**Kick-off: eight-legged walking robot kit**

Our customer is an educational toy brand. It sells under its own label and has its products made under contract. Teachers have asked it for a small robot kit that visibly walks, so that a class can build a mechanism and see why it works. We plan for 50,000 kits a year. This is a cheap product, and cost comes first wherever safety allows. Bought parts must be ordinary catalogue items, because the brand may change factories.

**Use**
- Pupils of ten and over build it by hand with a small screwdriver. A teacher helps with a soldering iron.
- It walks straight ahead on a dry desk indoors. It needs no steering, sensors or programming.
- It stands by itself when switched off.
- Cells are changed without tools.

**Targets**
- Power: two AA cells (IEC LR6, up to 14.5 mm across and 50.5 mm long), 3 V, with a drive rated at 0.75 W.
- Speed: at least 30 mm/s on fresh cells.
- Step: the feet lift at least 12 mm, so that the back row can see it.
- Size: within 140 mm long, 125 mm wide and 120 mm high at every moment of the walk, to suit the school's storage trays and demonstration track.
- Mass: at most 150 g with cells.
- Strength: a child's hand leans on the middle of its back with 20 N while it stands switched off. Nothing may break or stay bent.

**Safety**
- EN 71-1 and EN IEC 62115 apply. Pupils will hold the legs while it runs and will bridge bare contacts. Neither may overheat anything.

The choice of layout, materials, processes and suppliers is open.

**Design reasoning**

## What the walk asks for

Eight feet can work as two sets of four. One set stands while the other swings forward. If the moving set travels round a circle without tilting, its feet lift by the circle's radius and carry the body two radii forward each turn. A 15 mm radius gives 15 mm of lift and 30 mm a turn.

At 130 g, the lifting torque is at most 1.28 N × 15 mm = 0.019 N m. The speed target of 30 mm/s needs 60 rpm under that load.

The hand is the other load case: 20 N on the middle of the back.

## One motor, two frames

| Choice | Taken | Alternative | Why it loses |
|---|---|---|---|
| Motors | One shaft drives both sides | One gear motor a side | About 30 g more makes 160 g, over the limit, and nothing keeps the sides in step |
| Guiding each moving leg pair | Three equal cranks | Two cranks | Twice a turn both cranks line up with the leg, and the idler can fold the wrong way |
| Reduction | 47.6:1, 100 rpm unloaded | 120:1 | 40 rpm × 30 mm = 20 mm/s, too slow |
| | | 15:1 | Stall torque drops to 0.025 N m, hardly above the 0.019 needed |
| Body | Sloped at 49° | Level | The inner leg's first hole would lie 14.1 mm below the axle, outside the 11.2 mm half-height of the case |
| Stopping the body from turning | A stud in each inner leg | A rubber band alone | The hand's moment is 566 N mm; two 0.6 N strands at 43.5 mm give at most 52 |

Each leg pair is one right-angle V. The two inner Vs and the body form the fixed frame. Each outer V hangs on a drive crank at its apex and on an idler 40 mm down each arm. These three pivots form a triangle, so the linkage has no dead point.

The outer Vs hang on crank pins 16 mm long, whose tips lie 0.1 mm below the rims of their sleeves. At 21 mm, six bare tips would stand 4.9 mm out, where they could prick a pupil.

## One leg for four places

The arms are 72.5 mm long from the apex hole and 7.5 × 7 mm in section. Through holes every 20 mm serve the axle, the stud, the idlers and the outer pins, so one mould makes all four Vs. Blind holes 3 mm deep from both faces thin the plastic. Under the hand a rear foot carries about 8.3 N. At the 20 mm hole that is 8.3 × 34.5 mm = 286 N mm, or about 5 MPa.

## Getting 0.078 N m to the legs

A 130-size motor is cheap and sold everywhere. Stalled through the fuse it gives 2.75 mN m. With 60% efficiency the output is 2.75 × 47.6 × 0.6 = 78.5 mN m, taken as 0.078 N m, four times the lifting torque. Half of that is the running rating.

The stages are 24/8, 33/11, 28/18 and 34/10 at module 0.5. The first is a crown gear, which turns the drive through a right angle. The other three share one 11.25 mm centre distance, so two shafts carry all the gears but the motor's pinion.

The last mesh carries 0.078 N m / 8.5 mm = 9.2 N on a 2.25 mm face. With a form factor near 0.25 that is about 33 MPa at stall and 8 MPa in lifting; acetal stands about 65.

The output shaft is acetal, moulded over a 2 mm steel axle 74.4 mm long. Suppose one drive crank carries its whole side, 10.7 N, at 24.4 mm beyond the shaft's end. The bare axle then sees 261 N mm, or 332 MPa. Plastic of that size would break; bolt steel tempered to class 8.8 holds, as it yields at 640 MPa.

Both axle ends have a flat in the same plane, and each crank bore ends in a matching D. The two sides can therefore only go on in phase, which the straight walk depends on.

## Holding the body on the inner legs

The middle of the battery box's outer face lies 28.3 mm behind the axle. The hand's moment is 20 × 28.3 = 566 N mm, shared by two studs at 20 mm: 14 N each. Each stud passes it on through a 2 mm steel pin, pressed 7 mm into its end at the factory and standing 5 mm out. If the pin bears only at the middle of the leg, its lever is 3.5 mm and its stress 14 × 3.5 / 0.785 = 62 MPa, which steel, yielding above 200 MPa, stands easily. A moulded peg of 2.16 mm would see 50 MPa, more than many grades of ABS stand. The stud above its foot sees about 18 MPa. A size 14 rubber band draws the rear legs onto the studs' shoulders.

## Pieces and processes

At 50,000 kits a year, moulds, headers and stamping dies pay for themselves.

| Pieces | Material | Process | What it asks of the shape |
|---|---|---|---|
| Legs, case halves, battery box, cover, switch plate | ABS | Injection moulding | Draft of 0.5 to 1°, even walls |
| Cranks, output shaft, third and crown gears | Acetal | Injection moulding | Gates sunk below running faces on the gears |
| Second gear, motor pinion | PA6 | Injection moulding | Sunk gate on the second gear |
| Sleeves | LDPE | Injection moulding | 1.95 mm bore grips a 2 mm pin |
| Motor strap | TPU | Injection moulding | Windows that stretch over hooks |
| Crank pins, idler pins | C10C steel, nickel | Cold heading | Head, chamfered tip, rolled knurl |
| Axle | 23MnB4 steel, nickel | Cold heading, then hardening | Two flats in one plane |
| Contact plates | DC01 steel, nickel | Stamping | 0.4 mm strip |
| Cell springs | Spring steel, nickel | Coiling | Crimped on a collar |
| Tape pad | Foam | Die cutting | None |

Bought: motor, gear pin, stud pins, screws, slide switch, resettable fuse, lead wire, cells, eyes and rubber band. All are catalogue types; second sources for the fuse and for the 2.7 Ω motor with its knurled shaft must be found before release.

## Jammed legs and bridged contacts

The current runs from the plus plate through fuse, switch and motor to the minus plate. Stalled, it is 3 V / (2.7 + 1.1 + 0.3 Ω) = 0.73 A. That is above the fuse's 0.6 A trip and below the switch's 1 A. Below 2.46 V from worn cells it falls under the trip, and the fuse may stay closed with 0.6² × 2.7 = 1 W in the motor; this must be tested too, and a fuse with a lower trip taken if the motor overheats. With the motor tabs bridged, 3 / 1.4 = 2.1 A flows until the fuse opens, which is briefly over the switch's rating: its maker must allow that surge, or a stronger switch must replace it. Metal laid across the plus and minus plates of the open box bypasses the fuse: 3 / 0.3 = 10 A. The plates and springs need plastic guards that keep wires off while the cells are in. How a cell gets past them has to be worked out, as a fitted spring gives only 5 − 4 × 0.5 = 3 mm before its coils meet; changing cells must then be tried.

The 1.2 mm leads are pinched in notches at the box and in 1 mm eyes on the motor strap, so a tug doesn't reach the solder.

## New cells without tools

The battery cover is taped to the gearbox. The box slides 2.7 mm along it and lifts off, and a spare loop of lead allows this. A latch barb sloped at 45° both ways lets go at an estimated 15 to 25 N. At 25 N the 26 × 15 mm tape sees 0.06 MPa in shear.

## Order of building

1. Lay the gear pin, output shaft, gears and motor in one case half. Close with the lid and two screws, and hook on the strap.
2. Push a spacer sleeve onto each axle end. Fit pins and idler cranks to the inner legs, slide these onto axle and studs, and add the band.
3. Push on the drive cranks, hang the outer legs and push on six sleeves.
4. Fill and wire the battery box, tape it on, solder two leads to the motor and stick on the eyes.

## Check against the brief

| Target | Verdict |
|---|---|
| 140 × 125 × 120 mm | Met: 122.8 long with the cranks level, 99.6 over the sleeves, 107.7 high with the body raised |
| 150 g | Met by estimate: 130 g |
| 3 V, two AA, 0.75 W | Met: the motor is rated at 3 V and 0.75 W; two cells of 14.5 × 50.5 mm take 29.0 of the 29.2 mm between the walls and leave each spring 4.8 mm |
| 30 mm/s | Estimated at 38: 100 × (1 − 0.019/0.078) = 76 rpm × 30 mm; slip to be tested |
| 12 mm lift | Met: 15 mm |
| Straight walk | To be tested |
| Stands by itself | Met: no heavy piece is centred more than 27 mm behind the axle, and the nearest rear feet are 33.6 mm behind it |
| 20 N on the back | Missed while the outer feet stand: gear teeth can break; else to be tested, with the studs the weak spot |
| Cells without tools | Not shown: the box lifts off by hand, but the cells' way past the guards must be worked out; that and the latch force are then to be tested |
| Building by hand | Missed: each crank needs an estimated 55 to 70 N push, hard for a ten-year-old; narrow ribs in the bores must ease it, as the grip now hangs on 0.01 mm, finer than moulding holds; the ribs' width and length must be found on trial cranks, and the cranks' hold tried too |
| No overheating by held legs or bridged contacts | Missed at the open box's plates, which the fuse doesn't protect; held legs and bridged motor tabs to be tested |
| EN 71-1, EN IEC 62115 | Open: the plates need their guards first; then to be tested, finger traps between legs and cranks included |
| Cheap | Not costed: prices of moulds, pieces and bought parts must be gathered and summed |

The weak spots of this layout:
- The stud pins' 1.97 mm holes stretch the ABS by 1.5%. Case halves must be stored with their pins in, and then tested for cracks and for the pins' hold.
- A hand that comes down while the outer feet stand can drive the gears backwards with up to 21.3 N × 15 mm = 0.32 N m, four times the stall torque, until the inner feet land. That means up to 33 × 0.32 / 0.078 = 135 MPa in the last teeth, twice what acetal stands; a clutch between the last wheel and the output shaft, which keeps both sides in phase, must slip between 0.078 and 0.12 N m (51 MPa) and costs a piece or two. Its room in the case, its slip and the fuse's opening with the legs held must be tested.
- The motor clears the desk by only about 9 mm while the inner feet stand; the brand must say whether its track has anything higher.

## Bare plates, weak teeth and stiff cranks

The model that follows still lacks the guards, clutch and ribbed bores. All three hold up its release, the first because a pupil could be burnt.

design.py (build123d, millimetres) builds the pieces and their assembly, and ends with product, the parts list, where each made piece names the folder of its shop programs. Its other words: bodies: what moves as one, the first standing still; joins: how the copies of a body hold; joints: a tree, each at 0 in the pose drawn; holds_by: the pair that keeps a setting, or hand, or load; stops: copies that meet at the end of a range; loops: pins that close a linkage; couples: gears, screws, belts and cables; cables: drawn only; order: each copy with the way it comes from, and how far; show: about six seconds of the product at work; in_place: wound, tied or threaded where it sits; yearly: how many are made in a year; spec: the ratings, loads, sizes and flows of such a product; drives: what moves each axis; balances: it walks, flies, swims or balances. Part 1 of 2:

FILE: design.py
"""Eight-legged walking robot kit: one gear motor, two AA cells, and four right-angle legs, the outer two on six cranks."""

import math

from build123d import *


DRAFT, FINE_DRAFT = 1, 0.5
PIN_D, RUN_D, PRESS_D, PUSH_D = 2, 2.18, 1.95, 1.99  # pins and axle, and the holes in which they run, grip, and are pushed home by hand
LEAD_IN, FINE_LEAD_IN, END_PLAY, FIT, PLAY = 0.3, 0.15, 0.2, 0.1, 0.2

# Legs
LEG_LENGTH, LEG_DEEP, LEG_WIDE = 72.5, 7.5, 7
LEG_SLOPE, APEX_R, LEG_EDGE_R = 45, 2, 1
PIVOT_PITCH, IDLER_AT, LAST_HOLE = 20, 40, 70
HOLES_A_PITCH = (4, 6)  # steps of the blind holes to one pivot pitch, in the upper and the lower face
BLIND_D, BLIND_DEEP = 1.8, 3
SCORE_WIDE, SCORE_DEEP = 0.4, 0.12

# Cranks, pins and sleeves; knurls are rolled on the pins but drawn smooth
THROW, CRANK_LEAN = 15, 23
HUB_D, HUB_LONG, HUB_END_R, HUB_BLEND_R = 5, 9, 0.7, 2
ARM_WIDE, ARM_THICK, ARM_MID, ARM_EDGE_R = 4, 3.4, 6.6, 0.7
HEAD_WIDE, HEAD_THICK, HEAD_LONG, HEAD_TOP, HEAD_RAMP = 4.4, 5.2, 5.5, 9.8, 1.2
PIN_HEAD_D, PIN_HEAD_THICK, PIN_EDGE = 3.8, 0.8, 0.25
CRANK_PIN_LONG = 16  # its tip lies just below the sleeve's rim
IDLER_PIN_LONG, HUB_BORE_DEEP = 15.5, 8.1
KEY_AT, KEY_LONG = 0.6, 5.5  # the flat on each end of the axle and on an idler pin, from the axis
SLEEVE_D, SLEEVE_LONG, SLEEVE_EDGE_R = 5.4, 3.5, 0.25
SLEEVE_DISH_D, SLEEVE_DISH = 4, 0.3

# Gearbox: x from the output axis toward the motor, y toward the battery box, z along the output
BODY_SLOPE = 49
CASE_HIGH, CASE_WIDE, CASE_WALL = 22.4, 18.7, 1.35
NOSE_R, CASE_EDGE_R = 4, 0.8
MOTOR_AT, NECK_END, NECK_WALL = 25.8, 37, 1.2
LUG_OUT, LUG_WIDE, LUG_THICK, LUG_HOLE, LUG_R = 4.4, 5, 2.5, 2.2, 1
CORNER_DIMPLE_D, CORNER_DIMPLE_DEEP = 1.8, 0.6
MOUNT_AT, MOUNT_APART, MOUNT_D = 20.3, 17.5, 3  # TT gear motor mounting holes
SCREW_AT, SCREW_APART, SCREW_SEAT = 22.7, 10.6, 7.4
SCREW_D, SCREW_LONG, SCREW_HEAD_D, SCREW_HEAD_HIGH, PILOT_D = 2, 14, 3.8, 1.66, 1.6
PEG_AT, PEG_D, PEG_LONG, PEG_BOSS_D = 8.5, 1.4, 2, 3.8
CORE_HOLE_AT, CORE_HOLE_APART, CORE_HOLE_D = 23.9, 17.8, 1.6
BEARING_BOSS_D, PIN_BOSS_D, NUB_HIGH = 7.9, 4, 2
HOOK_AT, HOOK_WIDE, HOOK_THICK, HOOK_LIP = 30.6, 4, 1.2, 1.2
STRAP_WIDE, STRAP_THICK, STRAP_BAR, STRAP_WINDOW, STRAP_EYE_D, STRAP_R = 8, 0.9, 2.4, 3, 10.6, 1
STRAP_STRETCH = 0.4  # the strap is this much too short, and so presses the motor onto its seat
SHAFT_D, SHAFT_FLATS, SHAFT_LONG, FLAT_LONG = 5.4, 3.7, 36.4, 8  # TT gear motor output shaft
STUD_D, STUD_FOOT, STUD_CORE_D, STUD_FLOOR = 5, 0.7, 2.4, 1.5  # on each case half, against an inner rear leg
STUD_PIN_LONG, STUD_PIN_DEEP, STUD_PIN_BORE = 12, 7, 1.97  # a steel pin in each stud, into the leg's first pivot hole
LEAD_EYES_AT, LEAD_EYES_APART, LEAD_LUG_LONG, LEAD_LUG_WALL = 8.3, 2, 4, 1  # on the strap

# Gears as (teeth, profile shift, addendum): 24/8 x 33/11 x 28/18 x 34/10 = 47.6, the 1:48 type.
# The long teeth keep each contact ratio above 1.1 when all the play has opened the centres
MODULE, PRESSURE_ANGLE, DEDENDUM, THINNING = 0.5, 20, 1.4, 0.04
GEAR_CENTRES, GEAR_PIN_LONG, GEAR_PIN_END, GEAR_PIN_PLAY = 11.25, 18, 10.2, 0.5
PIN_PLAY, SHAFT_PLAY, FACE_PLAY = 0.1, 0.15, 0.15  # on the steel pin, on the output shaft, and between running faces
SEAT_PLAY = 0.05  # of the motor's bush in the case, and of the crown on the boss that takes its thrust
MOTOR_PINION, CROWN_TEETH, CROWN_PINION = (8, 0.4, 0.9), 24, (11, 0.35, 1)
SECOND_WHEEL, SECOND_PINION = (33, 0.2, 1.1), (18, -0.1, 1.1)
THIRD_WHEEL, THIRD_PINION, OUTPUT_WHEEL = (28, -0.35, 0.9), (10, 0.3, 1), (34, 0.2, 1.1)
CROWN_TOOTH = ((5.85, 0.42, 1.1), (6.3, 0.35, 1.45), (6.85, 0.26, 1.6))  # radius, width at the tip, width at the root
CROWN_D = 14
CROWN_BACK, CROWN_ROOT, CROWN_TIP, CROWN_END = -4.3, -2.9, -1.7, 3.2  # faces along z
SECOND_BACK, SECOND_STEP, SECOND_END = -1.2, 1, 5.15
THIRD_BACK, THIRD_STEP, THIRD_END = CROWN_END + FIT, 4.85, 7.9
CROWN_GATE_AT, SECOND_GATE_AT, THIRD_GATE_AT = 4, 6, 4.7
GATE_WELL_D, GATE_WELL_DEEP = 2, 0.4  # a well in each web keeps the gate's pip off the running faces
OUTPUT_BACK, OUTPUT_END = SECOND_END + FACE_PLAY, 7.55
PINION_AT, PINION_LONG, THRUST_RING = 5, 5.4, 0.3
OUTPUT_TURN = 11.5  # teeth by which the output shaft stands turned

# Motor, size 130
MOTOR_D, MOTOR_FLATS, CAN_LONG, CAN_WALL, MOTOR_LONG = 20, 15, 20, 0.6, 25
BUSH_D, FRONT_BUSH, REAR_BUSH, MOTOR_SHAFT_OUT = 6.2, 1.6, 2, 9.5
ROTOR_D, STACK_FROM, STACK_LONG, COMMUTATOR_D, AIR_GAP = 12.8, -14.5, 9, 3.6, 0.4
POLES, POLE_WIDE, COIL_AT, COIL_SIZE, COIL_END = 3, 1.8, 3.2, (3, 5, 0.8), 1.8
VENT_AT, VENTS_APART, VENT_SIZE, CAP_WALL, CAP_FLOOR = -14, 7, (6, 2), 1.5, 1.3
CLINCH_WIDE, CLINCH_LONG, CLINCH_SLOT, CAP_GROOVE = 2, 1.4, 0.6, 0.8  # two tongues of the can hold the cap
TAB_APART, TAB_OUT, TAB_WIDE, TAB_THICK, TAB_AT = 11, 10.5, 1.8, 0.3, -22

# Battery box: x from head to tail, y across, z from the cover to the back
BOX_LONG, BOX_WIDE, BOX_HIGH, BOX_AT = 68, 34, 18, 9
BOX_R, BOX_END_R, SEAM, HEAD_WALL = 3, 1.1, 5.5, 2.3
BOX_WALL, BOX_FLOOR, COVER_WALL, COVER_FLOOR = 2.4, 1.2, 1.15, 1.3
LIP, COVER_SLIDE = 1.5, 2.7
WINDOW_WIDE, WINDOW_LOW, WINDOW_SILL, WINDOW_TOP, WINDOW_DEEP = 10, 1.4, 2.3, 4.2, 1.4
LATCH_WIDE, LATCH_THICK, BARB, BARB_LAND, BARB_BACK = 4.4, 1, 0.5, 0.1, 45
TONGUE_WIDE, TONGUE_LONG, TONGUE_LOW = 5, 1.8, 3
GRIP_AT, GRIP_LONG, GRIP_WIDE, GRIP_DEEP, GRIP_R, GRIP_PITCH, GRIP_RIBS = -24, 11, 10, 0.3, 1, 2, 4
CELL_D, CELL_LONG, CELL_APART, CELL_Z = 14.3, 50.3, 14.6, 9.4  # AA cell (IEC LR6)
PIP_D, PIP_HIGH = 5.1, 1.2
CRADLES_AT, CRADLE_HIGH, RIB, RIB_TOP = (-18, 10), 4.5, 1.2, 6
CELL_RIB_LONG, CELL_RIB_HIGH = 28, 0.65  # ribs on the cover, under the cells
PLATE_THICK, PLATE_WIDE, PLATE_GRIP, TAG_WIDE, TAG_HOLE, TAG_Z = 0.4, 11, 1.6, 3.4, 1.5, 5
DIMPLE_D, DIMPLE_HIGH, COLLAR_HIGH, PLATE_R = 3, 0.8, 0.8, 0.4
TOOTH_AT, TOOTH_LONG, TOOTH_HIGH = 2, 2, 0.35  # on each edge of a plate, to bite into its slot
SPRING_D, SPRING_WIRE, SPRING_FITTED, SPRING_FREE, SPRING_COILS = 5.4, 0.5, 5, 8, 4
SWITCH_SIZE, SWITCH_X, SWITCH_Y, SWITCH_TRAVEL, KNOB, KNOB_LONG = (3.7, 8.6, 3.6), 29.2, 5, 2, 1.5, 3.5
SWITCH_PIN, SWITCH_PIN_PITCH, SWITCH_PIN_LONG, POCKET_DEEP = (0.4, 0.7), 2.5, 3.5, 2.8
SWITCH_PLATE_WIDE, SWITCH_PLATE_THICK, SWITCH_PLATE_R, PROP_THICK, PROP_LONG = 30.4, 2, 0.6, 1.2, 2.4
BOX_SCREW_D, BOX_SCREW_LONG, BOX_SCREW_HEAD_D, BOX_SCREW_HEAD_HIGH = 1.7, 6, 3.2, 1.41
BOX_SCREW_AT, BOX_SCREWS_APART, BOX_SCREW_SEAT, BOX_BOSS_WIDE, BOX_PILOT_D, BOX_PILOT_DEEP = 29, 22.2, 3, 3.4, 1.35, 7
FUSE_D, FUSE_THICK, FUSE_PITCH, FUSE_WIRE, FUSE_LEG, FUSE_HOOK, TINNING = 6.9, 3, 5.1, 0.5, 5, 2.3, 0.02  # radial PTC fuse
LEAD_D, LEAD_PINCH = 1.2, 0.2  # the notches in the tail and the eyes of the strap pinch the leads
# Spare lead behind the tail, as places and headings, so that the box lifts off for new cells
RED_LOOP = (((40.5, 2.5, 7.5), (0.1, -1, 0.1)), ((40, -9, 9.5), (-0.2, -1, 0)), ((40.5, -15.5, 3.5), (0.4, 0, -1)))
BLACK_LOOP = (((42, -7, 5.5), (1, -0.2, 0.2)), ((47.5, -13.5, 4.5), (0.1, -1, -0.6)), ((45, -16, -3), (-0.7, 0.5, -0.9)))
TAPE_SIZE, TAPE_AT, TAPE_R = (26, 15, 0.5), 11.5, 1
EYE_D, EYE_APART, EYE_Z, EYE_HIGH, EYE_BACK, EYE_RIM, DOME_SIDE, DOME_WALL = 12, 16, 10.3, 3.9, 0.5, 0.3, 1.5, 0.25
PUPIL_D, PUPIL_THICK, PUPIL_DROP = 7, 0.4, 1.6

# Rubber band, 102 round when slack: it draws the inner rear legs onto the studs' shoulders with 0.6 N a strand
BAND_AT, BAND_WIDE, BAND_THICK = 43.5, 1.4, 1


def sin(degrees):
    return math.sin(math.radians(degrees))


def cos(degrees):
    return math.cos(math.radians(degrees))


def tan(degrees):
    return math.tan(math.radians(degrees))


AXIS_Z = (LEG_LENGTH + LEG_DEEP / 2) * sin(LEG_SLOPE)
INNER_X = SHAFT_LONG / 2 + SLEEVE_LONG + END_PLAY + LEG_WIDE / 2
HUB_X = INNER_X + LEG_WIDE / 2 + END_PLAY
OUTER_X = HUB_X + HEAD_TOP + END_PLAY + LEG_WIDE / 2
AXLE_END = HUB_X + HUB_BORE_DEEP
STUD_END = INNER_X - LEG_WIDE / 2
STUD_X, STUD_Y = PIVOT_PITCH * cos(BODY_SLOPE - LEG_SLOPE), PIVOT_PITCH * sin(BODY_SLOPE - LEG_SLOPE)
CASE_INSIDE = CASE_WIDE / 2 - CASE_WALL
NECK_FLAT = (MOTOR_FLATS + PLAY) / 2 + NECK_WALL
HOOK_UNDER = NECK_FLAT + STRAP_THICK + FIT
GEAR_PIN_FROM = GEAR_PIN_END - GEAR_PIN_LONG
BOX_HEAD, BOX_TAIL = -BOX_LONG / 2, BOX_LONG / 2
FLOOR_Z = BOX_HIGH - BOX_FLOOR
PLATE_LOW = COVER_FLOOR + BARB + FIT  # room for the cover to bend as its latch rides over the sill
HEAD_PLATE = BOX_HEAD + HEAD_WALL + FIT
TAIL_PLATE = HEAD_PLATE + 2 * PLATE_THICK + DIMPLE_HIGH + CELL_LONG + SPRING_FITTED
PLATE_EDGE = (CELL_APART + PLATE_WIDE) / 2
COLLAR_D = SPRING_D - 2 * SPRING_WIRE + 0.08
BAY_Y = CELL_APART / 2
LIP_Z, LIP_X = SEAM - LIP, BOX_TAIL - COVER_WALL - FIT
LEAD_Z = SEAM + LEAD_D / 2
FUSE_X, FUSE_Y = SWITCH_X - (SWITCH_PIN[0] + FUSE_WIRE) / 2, SWITCH_Y - SWITCH_PIN_PITCH - FUSE_LEG
UP = (0, 0, 1)
BASE = (Align.CENTER, Align.CENTER, Align.MIN)
TOP = (Align.CENTER, Align.CENTER, Align.MAX)


# ---------------------------------------------------------------- shared shapes

def block(x0, x1, y0, y1, z0, z1, draft=0):
    """A block with these sizes at z0, which narrows by the draft on its way to z1."""
    with BuildPart() as part:
        with BuildSketch(Plane.XY.offset(z0)):
            with Locations(((x0 + x1) / 2, (y0 + y1) / 2)):
                Rectangle(x1 - x0, y1 - y0)
        extrude(amount=z1 - z0, taper=draft)
    return part.part


def post(x, y, d, z0, z1, draft=0):
    """A round boss or core pin, d across at z0, which narrows by the draft on its way to z1."""
    place = Plane((x, y, z0), z_dir=(0, 0, z1 - z0))
    high = abs(z1 - z0)
    if draft:
        return Solid.make_cone(d / 2, d / 2 - high * tan(draft), high, place)
    return Solid.make_cylinder(d / 2, high, place)


def mouth(x, y, d, z, way, size=LEAD_IN):
    """The lead-in of a hole that starts at z and runs the given way."""
    return post(x, y, d + 2 * size, z, z + way * (size + 0.05), 45)


def gear_outline(gear, z, turn=0):
    """Involute teeth at height z; the first one is turned from the x axis by so many pitches."""
    teeth, shift, addendum = gear
    pitch_r = MODULE * teeth / 2
    base_r = pitch_r * cos(PRESSURE_ANGLE)
    tip_r, root_r = pitch_r + MODULE * (addendum + shift), pitch_r - MODULE * (DEDENDUM - shift)
    thick = MODULE * (math.pi / 2 + 2 * shift * tan(PRESSURE_ANGLE)) - THINNING

    def involute(r):
        angle = math.acos(min(base_r / r, 1))
        return math.tan(angle) - angle

    def point(r, tooth, side):
        angle = 2 * math.pi * (tooth + turn) / teeth + side * (thick / (2 * pitch_r) + involute(pitch_r) - involute(r))
        return Vector(r * math.cos(angle), r * math.sin(angle), z)

    start_r = max(base_r, root_r)
    edges = []
    for k in range(teeth):
        for side in (-1, 1):
            edges.append(Edge.make_three_point_arc(*(point(r, k, side) for r in (start_r, (start_r + tip_r) / 2, tip_r))))
            if start_r > root_r:
                edges.append(Edge.make_line(point(root_r, k, side), point(start_r, k, side)))
        edges.append(Edge.make_line(point(tip_r, k, -1), point(tip_r, k, 1)))
        edges.append(Edge.make_line(point(root_r, k, 1), point(root_r, k + 1, -1)))
    return Face(Wire(edges))


def flat_sided(d, flats, plane=Plane.XY):
    """A circle with two flats: the section of the motor and of the neck round it."""
    with BuildSketch(plane) as sketch:
        Circle(d / 2)
        Rectangle(d + 1, flats, mode=Mode.INTERSECT)
    return sketch.sketch


# ---------------------------------------------------------------- legs and linkage

def along_arms(distances):
    return sorted({spot for d in distances for spot in ((d, 0), (0, d))})


def make_leg():
    """A right-angle bar. Pins run in its through holes; blind holes core it from both faces."""
    half, top = LEG_DEEP / 2, LEG_WIDE / 2
    pivots = range(0, LAST_HOLE, PIVOT_PITCH)
    with BuildPart() as leg:
        with BuildSketch() as outline:
            Polygon((-half, -half), (LEG_LENGTH, -half), (LEG_LENGTH, half), (half, half), (half, LEG_LENGTH), (-half, LEG_LENGTH), align=None)
            fillet(outline.vertices().sort_by_distance((-half, -half))[0], APEX_R)
        extrude(amount=top, both=True, taper=DRAFT)
        rims = leg.edges().group_by(Axis.Z)[0] + leg.edges().group_by(Axis.Z)[-1]
        fillet([e for e in rims if max(e.center().X, e.center().Y) < LAST_HOLE], LEG_EDGE_R)
        for side, count in zip((1, -1), HOLES_A_PITCH):
            with BuildSketch():
                with Locations(*along_arms(pivots)):
                    Circle(RUN_D / 2)
            extrude(amount=side * top, taper=-FINE_DRAFT, mode=Mode.SUBTRACT)
            add([mouth(x, y, RUN_D, side * top, -side, FINE_LEAD_IN) for x, y in along_arms(pivots)], mode=Mode.SUBTRACT)
            row = [k * PIVOT_PITCH / count for k in range(LAST_HOLE * count // PIVOT_PITCH + 1) if k % count]
            with BuildSketch(Plane.XY.offset(side * top)):
                with Locations(*along_arms(row)):
                    Circle(BLIND_D / 2)
            extrude(amount=-side * BLIND_DEEP, taper=DRAFT, mode=Mode.SUBTRACT)
        with BuildSketch():
            for d in pivots[1:]:
                for side in (1, -1):
                    vee = [(d, side * (half - SCORE_DEEP)), (d - SCORE_WIDE, side * (half + SCORE_DEEP)), (d + SCORE_WIDE, side * (half + SCORE_DEEP))]
                    add(Face(Wire.make_polygon(vee[::-side])))
                    add(Face(Wire.make_polygon([(y, x) for x, y in vee[::side]])))
        extrude(amount=top, both=True, mode=Mode.SUBTRACT)
    return leg.part


def make_crank():
    """Hub on the z axis, pin head one throw along x; the hub's length keeps the pin heads off the inner leg.
    The bore ends in a D whose flat faces the head, so both drive cranks go onto the axle in phase"""
    head_low, arm_low = HEAD_TOP - HEAD_THICK, ARM_MID - ARM_THICK / 2
    with BuildPart() as head:
        with BuildSketch(Plane.XY.offset(ARM_MID), mode=Mode.PRIVATE) as plan:
            with Locations((THROW, 0)):
                Circle(HEAD_WIDE / 2)
                Rectangle(HEAD_LONG, HEAD_WIDE, align=(Align.MAX, Align.CENTER))
        extrude(plan.sketch, amount=HEAD_TOP - ARM_MID, taper=DRAFT)
        extrude(plan.sketch, amount=head_low - ARM_MID, taper=DRAFT)
        chamfer(head.edges().group_by(Axis.Z)[-1].sort_by(Axis.X)[0], HEAD_RAMP)
    with BuildPart() as key:
        with BuildSketch(Plane.XZ):
            ramp = HUB_BORE_DEEP - KEY_LONG + LEAD_IN
            Polygon((PIN_D / 2, ramp), (PIN_D / 2, HUB_BORE_DEEP), (KEY_AT, HUB_BORE_DEEP), (KEY_AT, ramp + PIN_D / 2 - KEY_AT), align=None)
        extrude(amount=PIN_D / 2, both=True)
    with BuildPart() as crank:
        with BuildSketch(Plane.XY.offset(ARM_MID)):
            with Locations((THROW / 2, 0)):
                Rectangle(THROW, ARM_WIDE)
        extrude(amount=ARM_THICK / 2, both=True, taper=DRAFT)
        fillet([e for e in crank.edges() if e.length > THROW / 2 and abs(e.center().Z - ARM_MID) > 1], ARM_EDGE_R)
        add([post(0, 0, HUB_D, ARM_MID, z, FINE_DRAFT) for z in (0, HUB_LONG)])
        fillet(crank.edges().group_by(Axis.Z)[-1], HUB_END_R)
        with BuildSketch(Plane.XZ):
            corner = HUB_D / 2 - ARM_EDGE_R
            with Locations((corner, arm_low)):
                Rectangle(HUB_BLEND_R + ARM_EDGE_R, HUB_BLEND_R, align=(Align.MIN, Align.MAX))
            with Locations((HUB_D / 2 + HUB_BLEND_R, arm_low - HUB_BLEND_R)):
                Circle(HUB_BLEND_R, mode=Mode.SUBTRACT)
        extrude(amount=ARM_WIDE / 2 - ARM_EDGE_R - FIT, both=True)
        add(head.part)
        add([post(0, 0, PUSH_D, 0, HUB_BORE_DEEP) - key.part, post(THROW, 0, PUSH_D, head_low, HEAD_TOP)], mode=Mode.SUBTRACT)
        add([mouth(0, 0, PUSH_D, 0, 1), mouth(THROW, 0, PUSH_D, head_low, 1)], mode=Mode.SUBTRACT)
    return crank.part


def headed_pin(long):
    """A flat-headed pin; z = 0 lies under the head."""
    with BuildPart() as pin:
        Cylinder(PIN_HEAD_D / 2, PIN_HEAD_THICK, align=TOP)
        fillet(pin.edges().sort_by(Axis.Z)[0], PIN_EDGE)
        Cylinder(PIN_D / 2, long, align=BASE)
        chamfer(pin.edges().sort_by(Axis.Z)[-1], LEAD_IN)
    return pin.part


def make_crank_pin():
    """Knurled where the crank and the sleeve grip it."""
    return headed_pin(CRANK_PIN_LONG)


def key_flat(end, way):
    """What is taken from the +x side of a pin whose end lies at z = end and points the given way."""
    return block(KEY_AT, PIN_D, -PIN_D, PIN_D, end - way * KEY_LONG, end)


def make_idler_pin():
    """Knurled behind its flatted tip, which bottoms in the crank's hub and so sets the end play."""
    with BuildPart() as pin:
        add(headed_pin(IDLER_PIN_LONG))
        add(key_flat(IDLER_PIN_LONG, 1), mode=Mode.SUBTRACT)
    return pin.part


def make_axle():
    """One rod through the output shaft. Its two flats lie in one plane; each end bottoms in a drive crank, which sets the end play."""
    with BuildPart() as axle:
        Cylinder(PIN_D / 2, 2 * AXLE_END)
        chamfer(axle.edges().filter_by(GeomType.CIRCLE), LEAD_IN)
        add([key_flat(way * AXLE_END, way) for way in (1, -1)], mode=Mode.SUBTRACT)
    return axle.part


def make_sleeve():
    """A push-on collar with a dished outer face."""
    r, top_r = SLEEVE_D / 2, SLEEVE_D / 2 - SLEEVE_LONG * tan(DRAFT)
    bore, dish, floor = PRESS_D / 2, SLEEVE_DISH_D / 2, SLEEVE_LONG - SLEEVE_DISH
    with BuildPart() as sleeve:
        with BuildSketch(Plane.XZ) as section:
            Polygon((bore + LEAD_IN, 0), (r, 0), (top_r, SLEEVE_LONG), (dish, SLEEVE_LONG), (dish - SLEEVE_DISH / 2, floor), (bore, floor), (bore, LEAD_IN), align=None)
            fillet(section.vertices().group_by(Axis.Y)[-1].sort_by(Axis.X)[-1], SLEEVE_EDGE_R)
        revolve(axis=Axis.Z)
    return sleeve.part


def make_band():
    """As stretched round both inner rear legs and the motor; y is square to the legs."""
    x, y = INNER_X + LEG_WIDE / 2 - LEG_EDGE_R, LEG_DEEP / 2 - LEG_EDGE_R - 0.05
    motor = (Vector(0, -BAND_AT * tan(BODY_SLOPE - LEG_SLOPE)), MOTOR_D / 2 + 0.05)
    corners = [(Vector(a * x, b * y), LEG_EDGE_R) for a, b in ((1, -1), (1, 1), (-1, 1), (-1, -1))]
    rounds = [*corners[:2], motor, *corners[2:], motor]

    def loop(out):
        normals = []
        for (a, ra), (b, rb) in zip(rounds, rounds[1:] + rounds[:1]):
            normals.append((b - a).normalized().rotate(Axis.Z, -math.degrees(math.acos((ra - rb) / (b - a).length))))
        edges = []
        for k, (centre, r) in enumerate(rounds):
            before, after = normals[k - 1], normals[k]
            next_centre, next_r = rounds[(k + 1) % len(rounds)]
            edges.append(Edge.make_three_point_arc(*(centre + way * (r + out) for way in (before, (before + after).normalized(), after))))
            edges.append(Edge.make_line(centre + after * (r + out), next_centre + after * (next_r + out)))
        return Wire(edges)

    with BuildPart() as band:
        extrude(Face(loop(BAND_THICK), [loop(0)]), amount=BAND_WIDE / 2, both=True)
    return band.part


# ---------------------------------------------------------------- gearbox

def both_sides(x, apart):
    return [(x, apart / 2), (x, -apart / 2)]


def case_outline(inset):
    nose = -CASE_HIGH / 2 + inset
    with BuildSketch() as outline:
        with Locations((nose, 0)):
            Rectangle(MOTOR_AT - inset - nose, CASE_HIGH - 2 * inset, align=(Align.MIN, Align.CENTER))
        fillet(outline.vertices().group_by(Axis.X)[0], NOSE_R - inset)
    return outline.sketch


def neck_round(d, flats, x0, x1):
    """The half of the motor's section above the parting, from x0 to x1, with drafted ends."""
    with BuildPart() as neck:
        extrude(flat_sided(d, flats, Plane.YZ), amount=2 * NECK_END)
        add(block(x0, x1, -d, d, 0, d, FINE_DRAFT), mode=Mode.INTERSECT)
    return neck.part


def hook_window():
    """The steel that reaches through the neck to form the underside of the strap's hook."""
    return [block(HOOK_AT - HOOK_LIP - 0.8, HOOK_AT, -HOOK_WIDE / 2 - 0.6, HOOK_WIDE / 2 + 0.6, MOTOR_FLATS / 2, NECK_FLAT),
            block(HOOK_AT - HOOK_LIP, HOOK_AT, -HOOK_WIDE / 2, HOOK_WIDE / 2, NECK_FLAT, HOOK_UNDER)]


def shaft_d(z, way):
    """The output shaft has its full size where the flats begin, and tapers the given way by the mould's draft."""
    return SHAFT_D + 2 * (SHAFT_LONG / 2 - FLAT_LONG - way * z) * tan(FINE_DRAFT)


def stud_core(side):
    return post(STUD_X, side * STUD_Y, STUD_CORE_D, CASE_INSIDE, STUD_END - STUD_PIN_DEEP - STUD_FLOOR, DRAFT)


def stud(side):
    """The steel pin in its end takes the drive's reaction and the body's weight; its shoulder takes the band's pull."""
    with BuildPart() as part:
        add(post(STUD_X, side * STUD_Y, STUD_D, CASE_WIDE / 2, STUD_END, DRAFT))
        add(post(STUD_X, side * STUD_Y, STUD_D + 2 * STUD_FOOT, CASE_WIDE / 2, CASE_WIDE / 2 + 2 * STUD_FOOT, 30))
        add([post(STUD_X, side * STUD_Y, STUD_PIN_BORE, STUD_END, STUD_END - STUD_PIN_DEEP), mouth(STUD_X, side * STUD_Y, PIN_D, STUD_END, -1, FINE_LEAD_IN)], mode=Mode.SUBTRACT)
    return part.part


def case_half(side, head_seats=False):
    """What both halves share; z = 0 is the seam, and the battery box lies on the given side of y."""
    top = CASE_WIDE / 2
    corner_x, corner_y = MOUNT_AT - MOUNT_D / 2 - 1, SCREW_APART / 2 - SCREW_D
    with BuildPart() as case:
        extrude(case_outline(0), amount=top, taper=FINE_DRAFT)
        fillet(case.edges().group_by(Axis.Z)[-1], CASE_EDGE_R)
        add(neck_round(CASE_HIGH - FIT, 2 * NECK_FLAT, MOTOR_AT - 1, NECK_END))
        extrude(case_outline(CASE_WALL), amount=CASE_INSIDE, taper=FINE_DRAFT, mode=Mode.SUBTRACT)
        wall = CASE_HIGH / 2 - CASE_WALL / 2
        for way in (1, -1):
            add(block(corner_x + 2.2, MOTOR_AT - 0.5, *sorted((way * corner_y, way * wall)), CASE_INSIDE, 0, FINE_DRAFT))
            add(block(corner_x, MOTOR_AT - 0.5, *sorted((way * (MOUNT_APART - MOUNT_D - 2.2) / 2, way * wall)), CASE_INSIDE, 0, FINE_DRAFT))
        add(stud(side))
        add([post(x, y, SCREW_HEAD_D + 2, SCREW_SEAT - 1, CASE_INSIDE, -DRAFT) for x, y in both_sides(SCREW_AT, SCREW_APART) if head_seats])
        add([post(x, y, PEG_BOSS_D, CASE_INSIDE, 0, FINE_DRAFT) for x, y in both_sides(-PEG_AT, 2 * PEG_AT)])
        add(neck_round(MOTOR_D + PLAY, MOTOR_FLATS + PLAY, MOTOR_AT, NECK_END + 1), mode=Mode.SUBTRACT)
        with BuildSketch(Plane.YZ.offset(MOTOR_AT - 2 * CASE_WALL)):
            Circle((BUSH_D + SEAT_PLAY) / 2)
        extrude(amount=3 * CASE_WALL, mode=Mode.SUBTRACT)
        add([post(x, y, MOUNT_D, 0, top, -FINE_DRAFT) for x, y in both_sides(MOUNT_AT, MOUNT_APART)], mode=Mode.SUBTRACT)
        add([post(x, y, CORE_HOLE_D, 0, CASE_INSIDE - 1, DRAFT) for x, y in both_sides(CORE_HOLE_AT, CORE_HOLE_APART)], mode=Mode.SUBTRACT)
        add(block(HOOK_AT, HOOK_AT + HOOK_THICK, -HOOK_WIDE / 2, HOOK_WIDE / 2, NECK_FLAT, HOOK_UNDER))
        add(block(HOOK_AT - HOOK_LIP, HOOK_AT + HOOK_THICK, -HOOK_WIDE / 2, HOOK_WIDE / 2, HOOK_UNDER, HOOK_UNDER + 1))
        add([hook_window()[0], stud_core(side)], mode=Mode.SUBTRACT)
    return case.part


def make_gear_case():
    """The half that the gears are laid into: nose lug, pegs, a nub over the gear pin and the screws' pilot holes."""
    top, nose = CASE_WIDE / 2, -CASE_HIGH / 2
    with BuildPart() as case:
        add(case_half(1))
        with BuildSketch() as lug:
            with Locations((nose + CASE_WALL, 0)):
                Rectangle(LUG_OUT + CASE_WALL, LUG_WIDE, align=(Align.MAX, Align.CENTER))
            fillet(lug.vertices().group_by(Axis.X)[0], LUG_R)
        extrude(amount=LUG_THICK / 2, both=True)
        add(post(nose - LUG_OUT / 2, 0, LUG_HOLE, -LUG_THICK, LUG_THICK), mode=Mode.SUBTRACT)
        add([post(x, y, PEG_D, 0, -PEG_LONG, DRAFT) for x, y in both_sides(-PEG_AT, 2 * PEG_AT)])
        add(post(GEAR_CENTRES, 0, PIN_BOSS_D, top, top + NUB_HIGH, DRAFT))
        fillet(case.edges().filter_by_position(Axis.Z, top + NUB_HIGH - FIT, top + NUB_HIGH + FIT).sort_by(Axis.X)[0], 0.4)
        bore = shaft_d(CASE_INSIDE, 1) + SHAFT_PLAY
        add([post(0, 0, bore, CASE_INSIDE, top), mouth(0, 0, bore, CASE_INSIDE, 1, 0.2)], mode=Mode.SUBTRACT)
        add([post(GEAR_CENTRES, 0, PIN_D + 0.03, CASE_INSIDE, GEAR_PIN_END), mouth(GEAR_CENTRES, 0, PIN_D, CASE_INSIDE, 1, 0.2)], mode=Mode.SUBTRACT)
        for x, y in both_sides(SCREW_AT, SCREW_APART):
            add([post(x, y, PILOT_D, 0, top), mouth(x, y, PILOT_D, 0, 1)], mode=Mode.SUBTRACT)
        add([post(x, y, CORE_HOLE_D, top, CASE_INSIDE - 1, DRAFT) for x, y in both_sides(CORE_HOLE_AT, CORE_HOLE_APART)], mode=Mode.SUBTRACT)
    return case.part


def lug_notch():
    """In the lid's nose wall: the other half's lug lies in it."""
    nose, y = -CASE_HIGH / 2, (LUG_WIDE + PLAY) / 2
    return block(nose - 1, nose + CASE_WALL + 0.5, -y, y, 0, LUG_THICK / 2 + FIT, DRAFT)


def make_case_lid():
    """The half that closes the gearbox: long bosses that keep the gears in line, peg sockets and screw seats."""
    top, boss_end, pin_boss_end = CASE_WIDE / 2, -SECOND_BACK + THRUST_RING + FACE_PLAY, -CROWN_BACK + THRUST_RING + SEAT_PLAY
    bore = shaft_d(-boss_end, -1) + SHAFT_PLAY
    with BuildPart() as lid:
        add(case_half(-1, head_seats=True))
        add(lug_notch(), mode=Mode.SUBTRACT)
        add(post(0, 0, BEARING_BOSS_D, boss_end, CASE_INSIDE, -FINE_DRAFT))
        add(post(GEAR_CENTRES, 0, PIN_BOSS_D, pin_boss_end, CASE_INSIDE, -DRAFT))
        add([post(0, 0, bore, boss_end, top, FINE_DRAFT), mouth(0, 0, bore, boss_end, 1, 0.1)], mode=Mode.SUBTRACT)
        add([post(GEAR_CENTRES, 0, PIN_D + 0.03, pin_boss_end, GEAR_PIN_PLAY - GEAR_PIN_FROM), mouth(GEAR_CENTRES, 0, PIN_D, pin_boss_end, 1)], mode=Mode.SUBTRACT)
        for x, y in both_sides(-PEG_AT, 2 * PEG_AT):
            add([post(x, y, PEG_D + FIT, 0, PEG_LONG + 0.8), mouth(x, y, PEG_D + FIT, 0, 1, FINE_LEAD_IN)], mode=Mode.SUBTRACT)
        add(post(-PEG_AT, -PEG_AT, CORNER_DIMPLE_D, top, top - CORNER_DIMPLE_DEEP, 10), mode=Mode.SUBTRACT)
        for x, y in both_sides(SCREW_AT, SCREW_APART):
            add([post(x, y, SCREW_D + 0.2, 0, SCREW_SEAT, -FINE_DRAFT), post(x, y, SCREW_HEAD_D + 0.15, SCREW_SEAT, top + 2 * STUD_FOOT)], mode=Mode.SUBTRACT)
    return lid.part


def make_output_shaft():
    """Shaft and last wheel in one, moulded over the knurled axle, which carries the legs' bending through it."""
    end = SHAFT_LONG / 2
    with BuildPart() as shaft:
        add([post(0, 0, shaft_d(z, way), z, way * end, FINE_DRAFT) for z, way in ((OUTPUT_BACK, -1), (OUTPUT_END, 1))])
        extrude(gear_outline(OUTPUT_WHEEL, OUTPUT_BACK), amount=OUTPUT_END - OUTPUT_BACK, dir=UP)
        chamfer([shaft.edges().sort_by(Axis.Z)[k] for k in (0, -1)], LEAD_IN)
        add(post(0, 0, BEARING_BOSS_D, OUTPUT_END, OUTPUT_END + THRUST_RING))
        for way in (1, -1):
            for side in (1, -1):
                flat = block(-SHAFT_D, SHAFT_D, *sorted((side * SHAFT_FLATS / 2, side * SHAFT_D)), way * (end - FLAT_LONG), way * end, -FINE_DRAFT)
                add(flat, mode=Mode.SUBTRACT)
        Cylinder(PIN_D / 2, SHAFT_LONG, mode=Mode.SUBTRACT)
    return shaft.part


def gear_bore(d, z0, z1, draft=0):
    return [post(0, 0, d, z1, z0, draft), mouth(0, 0, d, z1, -1, FINE_LEAD_IN)]


def gate_well(x, back):
    return post(x, 0, GATE_WELL_D, back, back + GATE_WELL_DEEP, 15)


def make_third_gear():
    with BuildPart() as gear:
        extrude(gear_outline(THIRD_WHEEL, THIRD_BACK, turn=0.5), amount=THIRD_STEP - THIRD_BACK, dir=UP)
        extrude(gear_outline(THIRD_PINION, THIRD_STEP), amount=THIRD_END - THIRD_STEP, dir=UP)
        add([*gear_bore(PIN_D + PIN_PLAY, THIRD_BACK, THIRD_END), gate_well(THIRD_GATE_AT, THIRD_BACK)], mode=Mode.SUBTRACT)
    return gear.part


def make_second_gear():
    """Turns loose on the output shaft."""
    with BuildPart() as gear:
        extrude(gear_outline(SECOND_WHEEL, SECOND_BACK), amount=SECOND_STEP - SECOND_BACK, dir=UP)
        extrude(gear_outline(SECOND_PINION, SECOND_STEP), amount=SECOND_END - SECOND_STEP, dir=UP)
        add(post(0, 0, BEARING_BOSS_D + 0.4, SECOND_BACK, SECOND_BACK - THRUST_RING))
        add(gear_bore(shaft_d(SECOND_END, -1) + SHAFT_PLAY, SECOND_BACK - THRUST_RING, SECOND_END, FINE_DRAFT), mode=Mode.SUBTRACT)
        add(gate_well(SECOND_GATE_AT, SECOND_BACK), mode=Mode.SUBTRACT)
    return gear.part


def make_crown_gear():
    """Face teeth turn the drive through a right angle; the long pinion stands inside them."""
    with BuildPart() as tooth:
        for r, tip, root in CROWN_TOOTH:
            with BuildSketch(Plane.YZ.offset(r)):
                Polygon((-root / 2, CROWN_ROOT), (root / 2, CROWN_ROOT), (tip / 2, CROWN_TIP), (-tip / 2, CROWN_TIP), align=None)
        loft(ruled=True)
    with BuildPart() as gear:
        add(post(0, 0, CROWN_D, CROWN_BACK, CROWN_ROOT))
        with PolarLocations(0, CROWN_TEETH, start_angle=180 / CROWN_TEETH):
            add(tooth.part)
        extrude(gear_outline(CROWN_PINION, CROWN_ROOT), amount=CROWN_END - CROWN_ROOT, dir=UP)
        add(post(0, 0, PIN_BOSS_D + 0.6, CROWN_BACK, CROWN_BACK - THRUST_RING))
        add([*gear_bore(PIN_D + PIN_PLAY, CROWN_BACK - THRUST_RING, CROWN_END), gate_well(CROWN_GATE_AT, CROWN_BACK)], mode=Mode.SUBTRACT)
    return gear.part


def make_motor_pinion():
    """Pressed onto the knurl of the motor's shaft until that meets its closed end."""
    with BuildPart() as pinion:
        extrude(gear_outline(MOTOR_PINION, 0), amount=PINION_LONG, dir=UP)
        Cylinder(PRESS_D / 2, MOTOR_SHAFT_OUT - PINION_AT, align=BASE, mode=Mode.SUBTRACT)
        chamfer(pinion.edges().filter_by(GeomType.CIRCLE).group_by(Axis.Z)[0].sort_by(SortBy.LENGTH)[-1], FINE_LEAD_IN)
    return pinion.part


STRAP_FROM, STRAP_END = HOOK_AT - STRAP_BAR, MOTOR_AT + MOTOR_LONG - STRAP_STRETCH
LEAD_EYE_D = LEAD_D - LEAD_PINCH
LEAD_EYES = [(LEAD_EYES_AT + side * LEAD_EYES_APART / 2, STRAP_END + LEAD_LUG_WALL + LEAD_EYE_D / 2) for side in (1, -1)]


def strap_windows():
    """In the strap's own frame: z along the motor, x across its flats."""
    return [block(*sorted((side * NECK_FLAT, side * (NECK_FLAT + 4))), -HOOK_WIDE / 2 - 0.2, HOOK_WIDE / 2 + 0.2, HOOK_AT, HOOK_AT + STRAP_WINDOW) for side in (1, -1)]


def make_strap():
    """A soft stirrup round the motor's end, stretched onto the hooks of both case halves.
    Each lead is drawn through a tight eye in its lug, so that a pull on the battery box doesn't reach the motor's tabs."""
    out = NECK_FLAT + STRAP_THICK
    with BuildPart() as strap:
        with BuildSketch(Plane.XZ) as stirrup:
            Polygon((-out, STRAP_FROM), (-NECK_FLAT, STRAP_FROM), (-NECK_FLAT, STRAP_END), (NECK_FLAT, STRAP_END), (NECK_FLAT, STRAP_FROM),
                    (out, STRAP_FROM), (out, STRAP_END + STRAP_THICK), (-out, STRAP_END + STRAP_THICK), align=None)
            fillet(stirrup.vertices().group_by(Axis.Y)[1], STRAP_R)
            fillet(stirrup.vertices().group_by(Axis.Y)[-1], STRAP_R + STRAP_THICK)
        extrude(amount=STRAP_WIDE / 2, both=True)
        add(post(0, 0, STRAP_EYE_D, STRAP_END, STRAP_END + STRAP_THICK))
        lug_end = LEAD_EYES[0][0] + LEAD_EYE_D / 2 + LEAD_LUG_WALL
        add(block(-LEAD_LUG_LONG / 2, LEAD_LUG_LONG / 2, STRAP_WIDE / 2, lug_end, STRAP_END, STRAP_END + LEAD_EYE_D + 2 * LEAD_LUG_WALL, DRAFT))
        with BuildSketch(Plane.YZ):
            with Locations(*LEAD_EYES):
                Circle(LEAD_EYE_D / 2)
        extrude(amount=LEAD_LUG_LONG / 2, both=True, mode=Mode.SUBTRACT)
        add([post(0, 0, BUSH_D + 0.2, STRAP_END, STRAP_END + STRAP_THICK), *strap_windows()], mode=Mode.SUBTRACT)
    return strap.part


def tapping_screw(d, long, head_d, head_high):
    """A pointed pan-head screw with a cross recess; z = 0 lies under the head."""
    point, slot, floor = 0.8 * d, d / 8, 0.4 * head_high
    with BuildPart() as screw:
        Cylinder(head_d / 2, head_high, align=BASE)
        chamfer(screw.edges().sort_by(Axis.Z)[-1], 0.3 * d)
        add([post(0, 0, d, 0, point - long), post(0, 0, d, point - long, -long, 26.5)])
        add([block(-d / 2, d / 2, -slot, slot, floor, head_high), block(-slot, slot, -d / 2, d / 2, floor, head_high)], mode=Mode.SUBTRACT)
    return screw.part


def make_case_screw():
    return tapping_screw(SCREW_D, SCREW_LONG, SCREW_HEAD_D, SCREW_HEAD_HIGH)


def parallel_pin(long):
    with BuildPart() as pin:
        Cylinder(PIN_D / 2, long, align=BASE)
        chamfer(pin.edges().filter_by(GeomType.CIRCLE), 0.2)
    return pin.part


def make_gear_pin():
    return parallel_pin(GEAR_PIN_LONG)


def make_stud_pin():
    """Pressed into a stud until it meets the floor of its hole."""
    return parallel_pin(STUD_PIN_LONG)


# ---------------------------------------------------------------- motor (bought): shaft along +z from the front face

def make_motor_can():
    with BuildPart() as can:
        extrude(flat_sided(MOTOR_D, MOTOR_FLATS), amount=-CAN_LONG)
        fillet(can.edges().group_by(Axis.Z)[-1], 0.8)
        Cylinder(BUSH_D / 2, FRONT_BUSH, align=BASE)
        extrude(flat_sided(MOTOR_D - 2 * CAN_WALL, MOTOR_FLATS - 2 * CAN_WALL, Plane.XY.offset(-CAN_WALL)), amount=-CAN_LONG, mode=Mode.SUBTRACT)
        add(post(0, 0, PIN_D + 0.05, -CAN_WALL, FRONT_BUSH), mode=Mode.SUBTRACT)
        with BuildSketch(Plane.XZ):
            with Locations((VENTS_APART / 2, VENT_AT), (-VENTS_APART / 2, VENT_AT)):
                SlotOverall(*VENT_SIZE, rotation=90)
        extrude(amount=MOTOR_FLATS, mode=Mode.SUBTRACT)
        with Locations((0, 0, -CAN_LONG)), GridLocations(0, CLINCH_WIDE + CLINCH_SLOT, 1, 2):
            Box(MOTOR_D, CLINCH_SLOT, CLINCH_LONG, align=BASE, mode=Mode.SUBTRACT)
    return can.part


def make_motor_magnet():
    with BuildPart() as magnet:
        with BuildSketch(Plane.XZ):
            with Locations((ROTOR_D / 2 + AIR_GAP, STACK_FROM + STACK_LONG / 2)):
                Rectangle((MOTOR_D - ROTOR_D) / 2 - CAN_WALL - AIR_GAP, STACK_LONG + 3, align=(Align.MIN, Align.CENTER))
        revolve(axis=Axis.Z, revolution_arc=90)
    return magnet.part


def make_motor_cap():
    with BuildPart() as cap:
        extrude(flat_sided(MOTOR_D, MOTOR_FLATS, Plane.XY.offset(-CAN_LONG)), amount=CAN_LONG - MOTOR_LONG)
        fillet(cap.edges().group_by(Axis.Z)[0], 1)
        add(post(0, 0, BUSH_D, -MOTOR_LONG, -MOTOR_LONG - REAR_BUSH))
        extrude(flat_sided(MOTOR_D - 2 * CAP_WALL, MOTOR_FLATS - 2 * CAP_WALL, Plane.XY.offset(-CAN_LONG)), amount=CAN_LONG - MOTOR_LONG + CAP_FLOOR, mode=Mode.SUBTRACT)
        add(post(0, 0, PIN_D + 0.05, -CAN_LONG, -MOTOR_LONG - REAR_BUSH), mode=Mode.SUBTRACT)
        with Locations(*[(side * TAB_APART / 2, MOTOR_FLATS / 2, TAB_AT) for side in (1, -1)]):
            Box(TAB_THICK, MOTOR_FLATS / 2, TAB_WIDE, mode=Mode.SUBTRACT)
        with Locations((0, 0, -CAN_LONG)), GridLocations(MOTOR_D, 0, 2, 1):
            Box(2 * CAP_GROOVE, CLINCH_WIDE + 2 * CLINCH_SLOT, MOTOR_LONG - CAN_LONG, align=TOP, mode=Mode.SUBTRACT)
    return cap.part


def make_motor_brush():
    """One leaf from the solder tab to the commutator."""
    way = [(TAB_APART / 2, TAB_OUT), (TAB_APART / 2, 3.5), (COMMUTATOR_D / 2 + TAB_THICK / 2, 1), (COMMUTATOR_D / 2 + TAB_THICK / 2, -2)]
    with BuildPart() as brush:
        with BuildSketch():
            Polygon(*[(x - TAB_THICK / 2, y) for x, y in way], *[(x + TAB_THICK / 2, y) for x, y in way[::-1]], align=None)
        extrude(amount=TAB_WIDE / 2, both=True)
    return brush.part


def make_motor_rotor():
    """Shaft, three-pole stack with its coils, thrust collars and commutator."""
    with BuildPart() as rotor:
        add(post(0, 0, PIN_D, -MOTOR_LONG - REAR_BUSH - 0.5, MOTOR_SHAFT_OUT))
        with BuildSketch(Plane.XY.offset(STACK_FROM)):
            Circle(ROTOR_D / 2)
            Circle(ROTOR_D / 2 - 1, mode=Mode.SUBTRACT)
            with PolarLocations(ROTOR_D / 2, POLES, start_angle=180 / POLES):
                Rectangle(ROTOR_D / 4, POLE_WIDE, mode=Mode.SUBTRACT)
            with PolarLocations(ROTOR_D / 4 - 0.3, POLES):
                Rectangle(ROTOR_D / 2 - 0.6, POLE_WIDE)
        extrude(amount=STACK_LONG)
        with BuildSketch(Plane.XY.offset(STACK_FROM - COIL_END)):
            with PolarLocations(COIL_AT, POLES):
                RectangleRounded(*COIL_SIZE)
        extrude(amount=STACK_LONG + 2 * COIL_END)
        add(post(0, 0, COMMUTATOR_D, -MOTOR_LONG + CAP_FLOOR + FIT, -CAN_WALL - FIT))
    return rotor.part


# ---------------------------------------------------------------- battery box

def box_skin():
    """Box and cover together, drafted both ways from the seam."""
    with BuildPart() as skin:
        with BuildSketch(Plane.XY.offset(SEAM), mode=Mode.PRIVATE) as plan:
            Rectangle(BOX_LONG, BOX_WIDE)
        extrude(plan.sketch, amount=BOX_HIGH - SEAM, taper=FINE_DRAFT)
        extrude(plan.sketch, amount=-SEAM, taper=FINE_DRAFT)
        fillet([e for e in skin.edges() if e.length > BOX_WIDE + 1 and abs(e.center().Z - SEAM) > 1], BOX_R)
        fillet([e for e in skin.edges() if abs(e.center().X) > BOX_TAIL - 1 and not (abs(e.center().Z - SEAM) < 0.01)], BOX_END_R)
    return skin.part


def latch_window():
    """In the head wall: the cover's barb drops behind the sill."""
    y = WINDOW_WIDE / 2
    return [block(BOX_HEAD - 1, BOX_HEAD + WINDOW_DEEP, -y, y, WINDOW_LOW, WINDOW_TOP),
            block(BOX_HEAD, BOX_HEAD + HEAD_WALL + FIT, -y, y, WINDOW_SILL, WINDOW_TOP)]


def tongue_window():
    y = TONGUE_WIDE / 2 + PLAY
    return block(BOX_TAIL - BOX_WALL - FIT, BOX_TAIL + 1, -y, y, TONGUE_LOW - PLAY, TONGUE_LOW + LATCH_THICK + PLAY)


def lead_notches():
    """In the tail wall, behind each contact's tag; a tooth of the switch plate closes each."""
    return [block(BOX_TAIL - BOX_WALL - FIT, BOX_TAIL, y - LEAD_EYE_D / 2, y + LEAD_EYE_D / 2, LIP_Z, SEAM + LEAD_D) for y in (BAY_Y, -BAY_Y)]

def make_battery_box():
    """Two AA bays with slots for the contact plates, and a switch room at the tail."""
    inside, lip_y = BOX_WIDE / 2 - BOX_WALL, BOX_WIDE / 2 - COVER_WALL - FIT
    slot = PLATE_THICK + 0.05
    bay_from, bay_to = HEAD_PLATE + slot + RIB + FIT, TAIL_PLATE - slot - RIB - FIT

    def pocket(x0, x1, y0, y1):
        return block(x0, x1, *sorted((y0, y1)), FLOOR_Z, 0, -FINE_DRAFT)

    with BuildPart() as box:
        add(box_skin())
        add(block(BOX_HEAD + HEAD_WALL - 0.05, BOX_LONG, -BOX_WIDE, BOX_WIDE, SEAM, -1, -FINE_DRAFT), mode=Mode.SUBTRACT)
        add(block(BOX_HEAD + HEAD_WALL / 2, LIP_X, -lip_y, lip_y, SEAM, LIP_Z))
        add(block(BOX_TAIL - BOX_WALL, LIP_X, -TONGUE_WIDE, TONGUE_WIDE, SEAM, COVER_FLOOR + PLAY, FINE_DRAFT))
        add([pocket(bay_from, bay_to, -inside, inside), pocket(TAIL_PLATE + RIB + 0.4, BOX_TAIL - BOX_WALL - 0.15, -inside, inside)], mode=Mode.SUBTRACT)
        add(pocket(HEAD_PLATE, HEAD_PLATE + slot, -PLATE_EDGE - 0.05, PLATE_EDGE + 0.05), mode=Mode.SUBTRACT)
        add(pocket(HEAD_PLATE, bay_from + 1, PLATE_GRIP - PLATE_EDGE, PLATE_EDGE - PLATE_GRIP), mode=Mode.SUBTRACT)
        for side in (1, -1):
            near, far = PLATE_EDGE - PLATE_WIDE, PLATE_EDGE
            add(pocket(TAIL_PLATE - slot, TAIL_PLATE, side * (near - 0.05), side * (far + 0.05)), mode=Mode.SUBTRACT)
            add(pocket(bay_to - 1, TAIL_PLATE, side * (near + PLATE_GRIP), side * (far - PLATE_GRIP)), mode=Mode.SUBTRACT)
        add(pocket(HEAD_PLATE, BOX_TAIL - BOX_WALL - 0.15, -inside, inside) & block(-BOX_LONG, BOX_LONG, -BOX_WIDE, BOX_WIDE, 0, RIB_TOP), mode=Mode.SUBTRACT)
        add(cradles())
        wide = SWITCH_SIZE[1] / 2
        add(block(TAIL_PLATE + RIB, BOX_TAIL - BOX_WALL / 2, SWITCH_Y - wide - RIB, SWITCH_Y + wide + RIB, FLOOR_Z, FLOOR_Z - POCKET_DEEP, FINE_DRAFT))
        with BuildSketch(Plane.XY.offset(FLOOR_Z)):
            with Locations((SWITCH_X, SWITCH_Y)):
                Rectangle(SWITCH_SIZE[0] + FIT, SWITCH_SIZE[1] + FIT)
        extrude(amount=-POCKET_DEEP, taper=-DRAFT, mode=Mode.SUBTRACT)
        with Locations((SWITCH_X, SWITCH_Y, FLOOR_Z)):
            Box(KNOB + 0.5, KNOB + SWITCH_TRAVEL + 0.6, BOX_FLOOR, align=BASE, mode=Mode.SUBTRACT)
        for x, y in both_sides(BOX_SCREW_AT, BOX_SCREWS_APART):
            add(block(TAIL_PLATE + RIB, BOX_TAIL - BOX_WALL / 2 - FIT, y - BOX_BOSS_WIDE / 2, y + BOX_BOSS_WIDE / 2, FLOOR_Z, LIP_Z, FINE_DRAFT))
            add([post(x, y, BOX_PILOT_D, LIP_Z, LIP_Z + BOX_PILOT_DEEP, FINE_DRAFT), mouth(x, y, BOX_PILOT_D, LIP_Z, 1)], mode=Mode.SUBTRACT)
        add([*latch_window(), tongue_window(), *lead_notches()], mode=Mode.SUBTRACT)
    return box.part


def cradles():
    y = BOX_WIDE / 2 - BOX_WALL + 0.4
    with BuildPart() as ribs:
        add([block(x - RIB / 2, x + RIB / 2, -y, y, FLOOR_Z - CRADLE_HIGH, FLOOR_Z, -FINE_DRAFT) for x in CRADLES_AT])
        with BuildSketch(Plane.YZ):
            with Locations((CELL_APART / 2, CELL_Z), (-CELL_APART / 2, CELL_Z)):
                Circle(CELL_D / 2 + 0.15)
        extrude(amount=BOX_LONG, both=True, mode=Mode.SUBTRACT)
    return ribs.part


def make_switch_plate():
    """Closes the switch room. Three props trap the switch in its pocket, and two teeth shut the leads in their notches."""
    front, low, under = TAIL_PLATE + PLAY, LIP_Z - SWITCH_PLATE_THICK, FLOOR_Z - SWITCH_SIZE[2]
    notch = tongue_steel().bounding_box().min.X - PLAY
    x0, x1 = SWITCH_X - SWITCH_SIZE[0] / 2, SWITCH_X + SWITCH_SIZE[0] / 2
    near, far = FUSE_Y + FUSE_D / 2 + PLAY, SWITCH_Y + SWITCH_SIZE[1] / 2
    tooth = (LEAD_EYE_D - FIT) / 2
    with BuildPart() as plate:
        with BuildSketch(Plane.XY.offset(LIP_Z)) as outline:
            with Locations((front, 0)):
                Rectangle(LIP_X - front, SWITCH_PLATE_WIDE, align=(Align.MIN, Align.CENTER))
            fillet(outline.vertices(), SWITCH_PLATE_R)
            with Locations((notch, 0)):
                Rectangle(BOX_WALL, 2 * TONGUE_WIDE + PLAY, align=(Align.MIN, Align.CENTER), mode=Mode.SUBTRACT)
        extrude(amount=-SWITCH_PLATE_THICK, taper=DRAFT)
        add([block(x, x + PROP_THICK, near, near + PROP_LONG, LIP_Z, under, FINE_DRAFT) for x in (x0 - PLAY, notch - PROP_THICK)])
        add(block(x0, x1, far - PROP_THICK, far, LIP_Z, under, FINE_DRAFT))
        add([block(BOX_TAIL - BOX_WALL, LIP_X, y - tooth, y + tooth, LIP_Z, SEAM, DRAFT) for y in (BAY_Y, -BAY_Y)])
        for x, y in both_sides(BOX_SCREW_AT, BOX_SCREWS_APART):
            add([post(x, y, BOX_SCREW_D + PLAY, BOX_SCREW_SEAT, LIP_Z), post(x, y, BOX_SCREW_HEAD_D + PLAY, BOX_SCREW_SEAT, low, -DRAFT)], mode=Mode.SUBTRACT)
    return plate.part


def make_box_screw():
    return tapping_screw(BOX_SCREW_D, BOX_SCREW_LONG, BOX_SCREW_HEAD_D, BOX_SCREW_HEAD_HIGH)


def tongue_steel():
    """The steel that reaches through the cover's floor to form the underside of its tail tongue."""
    wall = BOX_TAIL - COVER_WALL - 0.05
    return block(wall - TONGUE_LONG, wall, -TONGUE_WIDE / 2, TONGUE_WIDE / 2, 0, TONGUE_LOW)


def cover_room():
    inside = BOX_WIDE / 2 - COVER_WALL
    with BuildPart() as room:
        add(block(-BOX_LONG, BOX_TAIL - COVER_WALL, -inside, inside, SEAM, COVER_FLOOR, FINE_DRAFT))
        fillet(room.edges().group_by(Axis.Z)[0].sort_by(SortBy.LENGTH)[-2:], BOX_R - COVER_WALL)
    return room.part
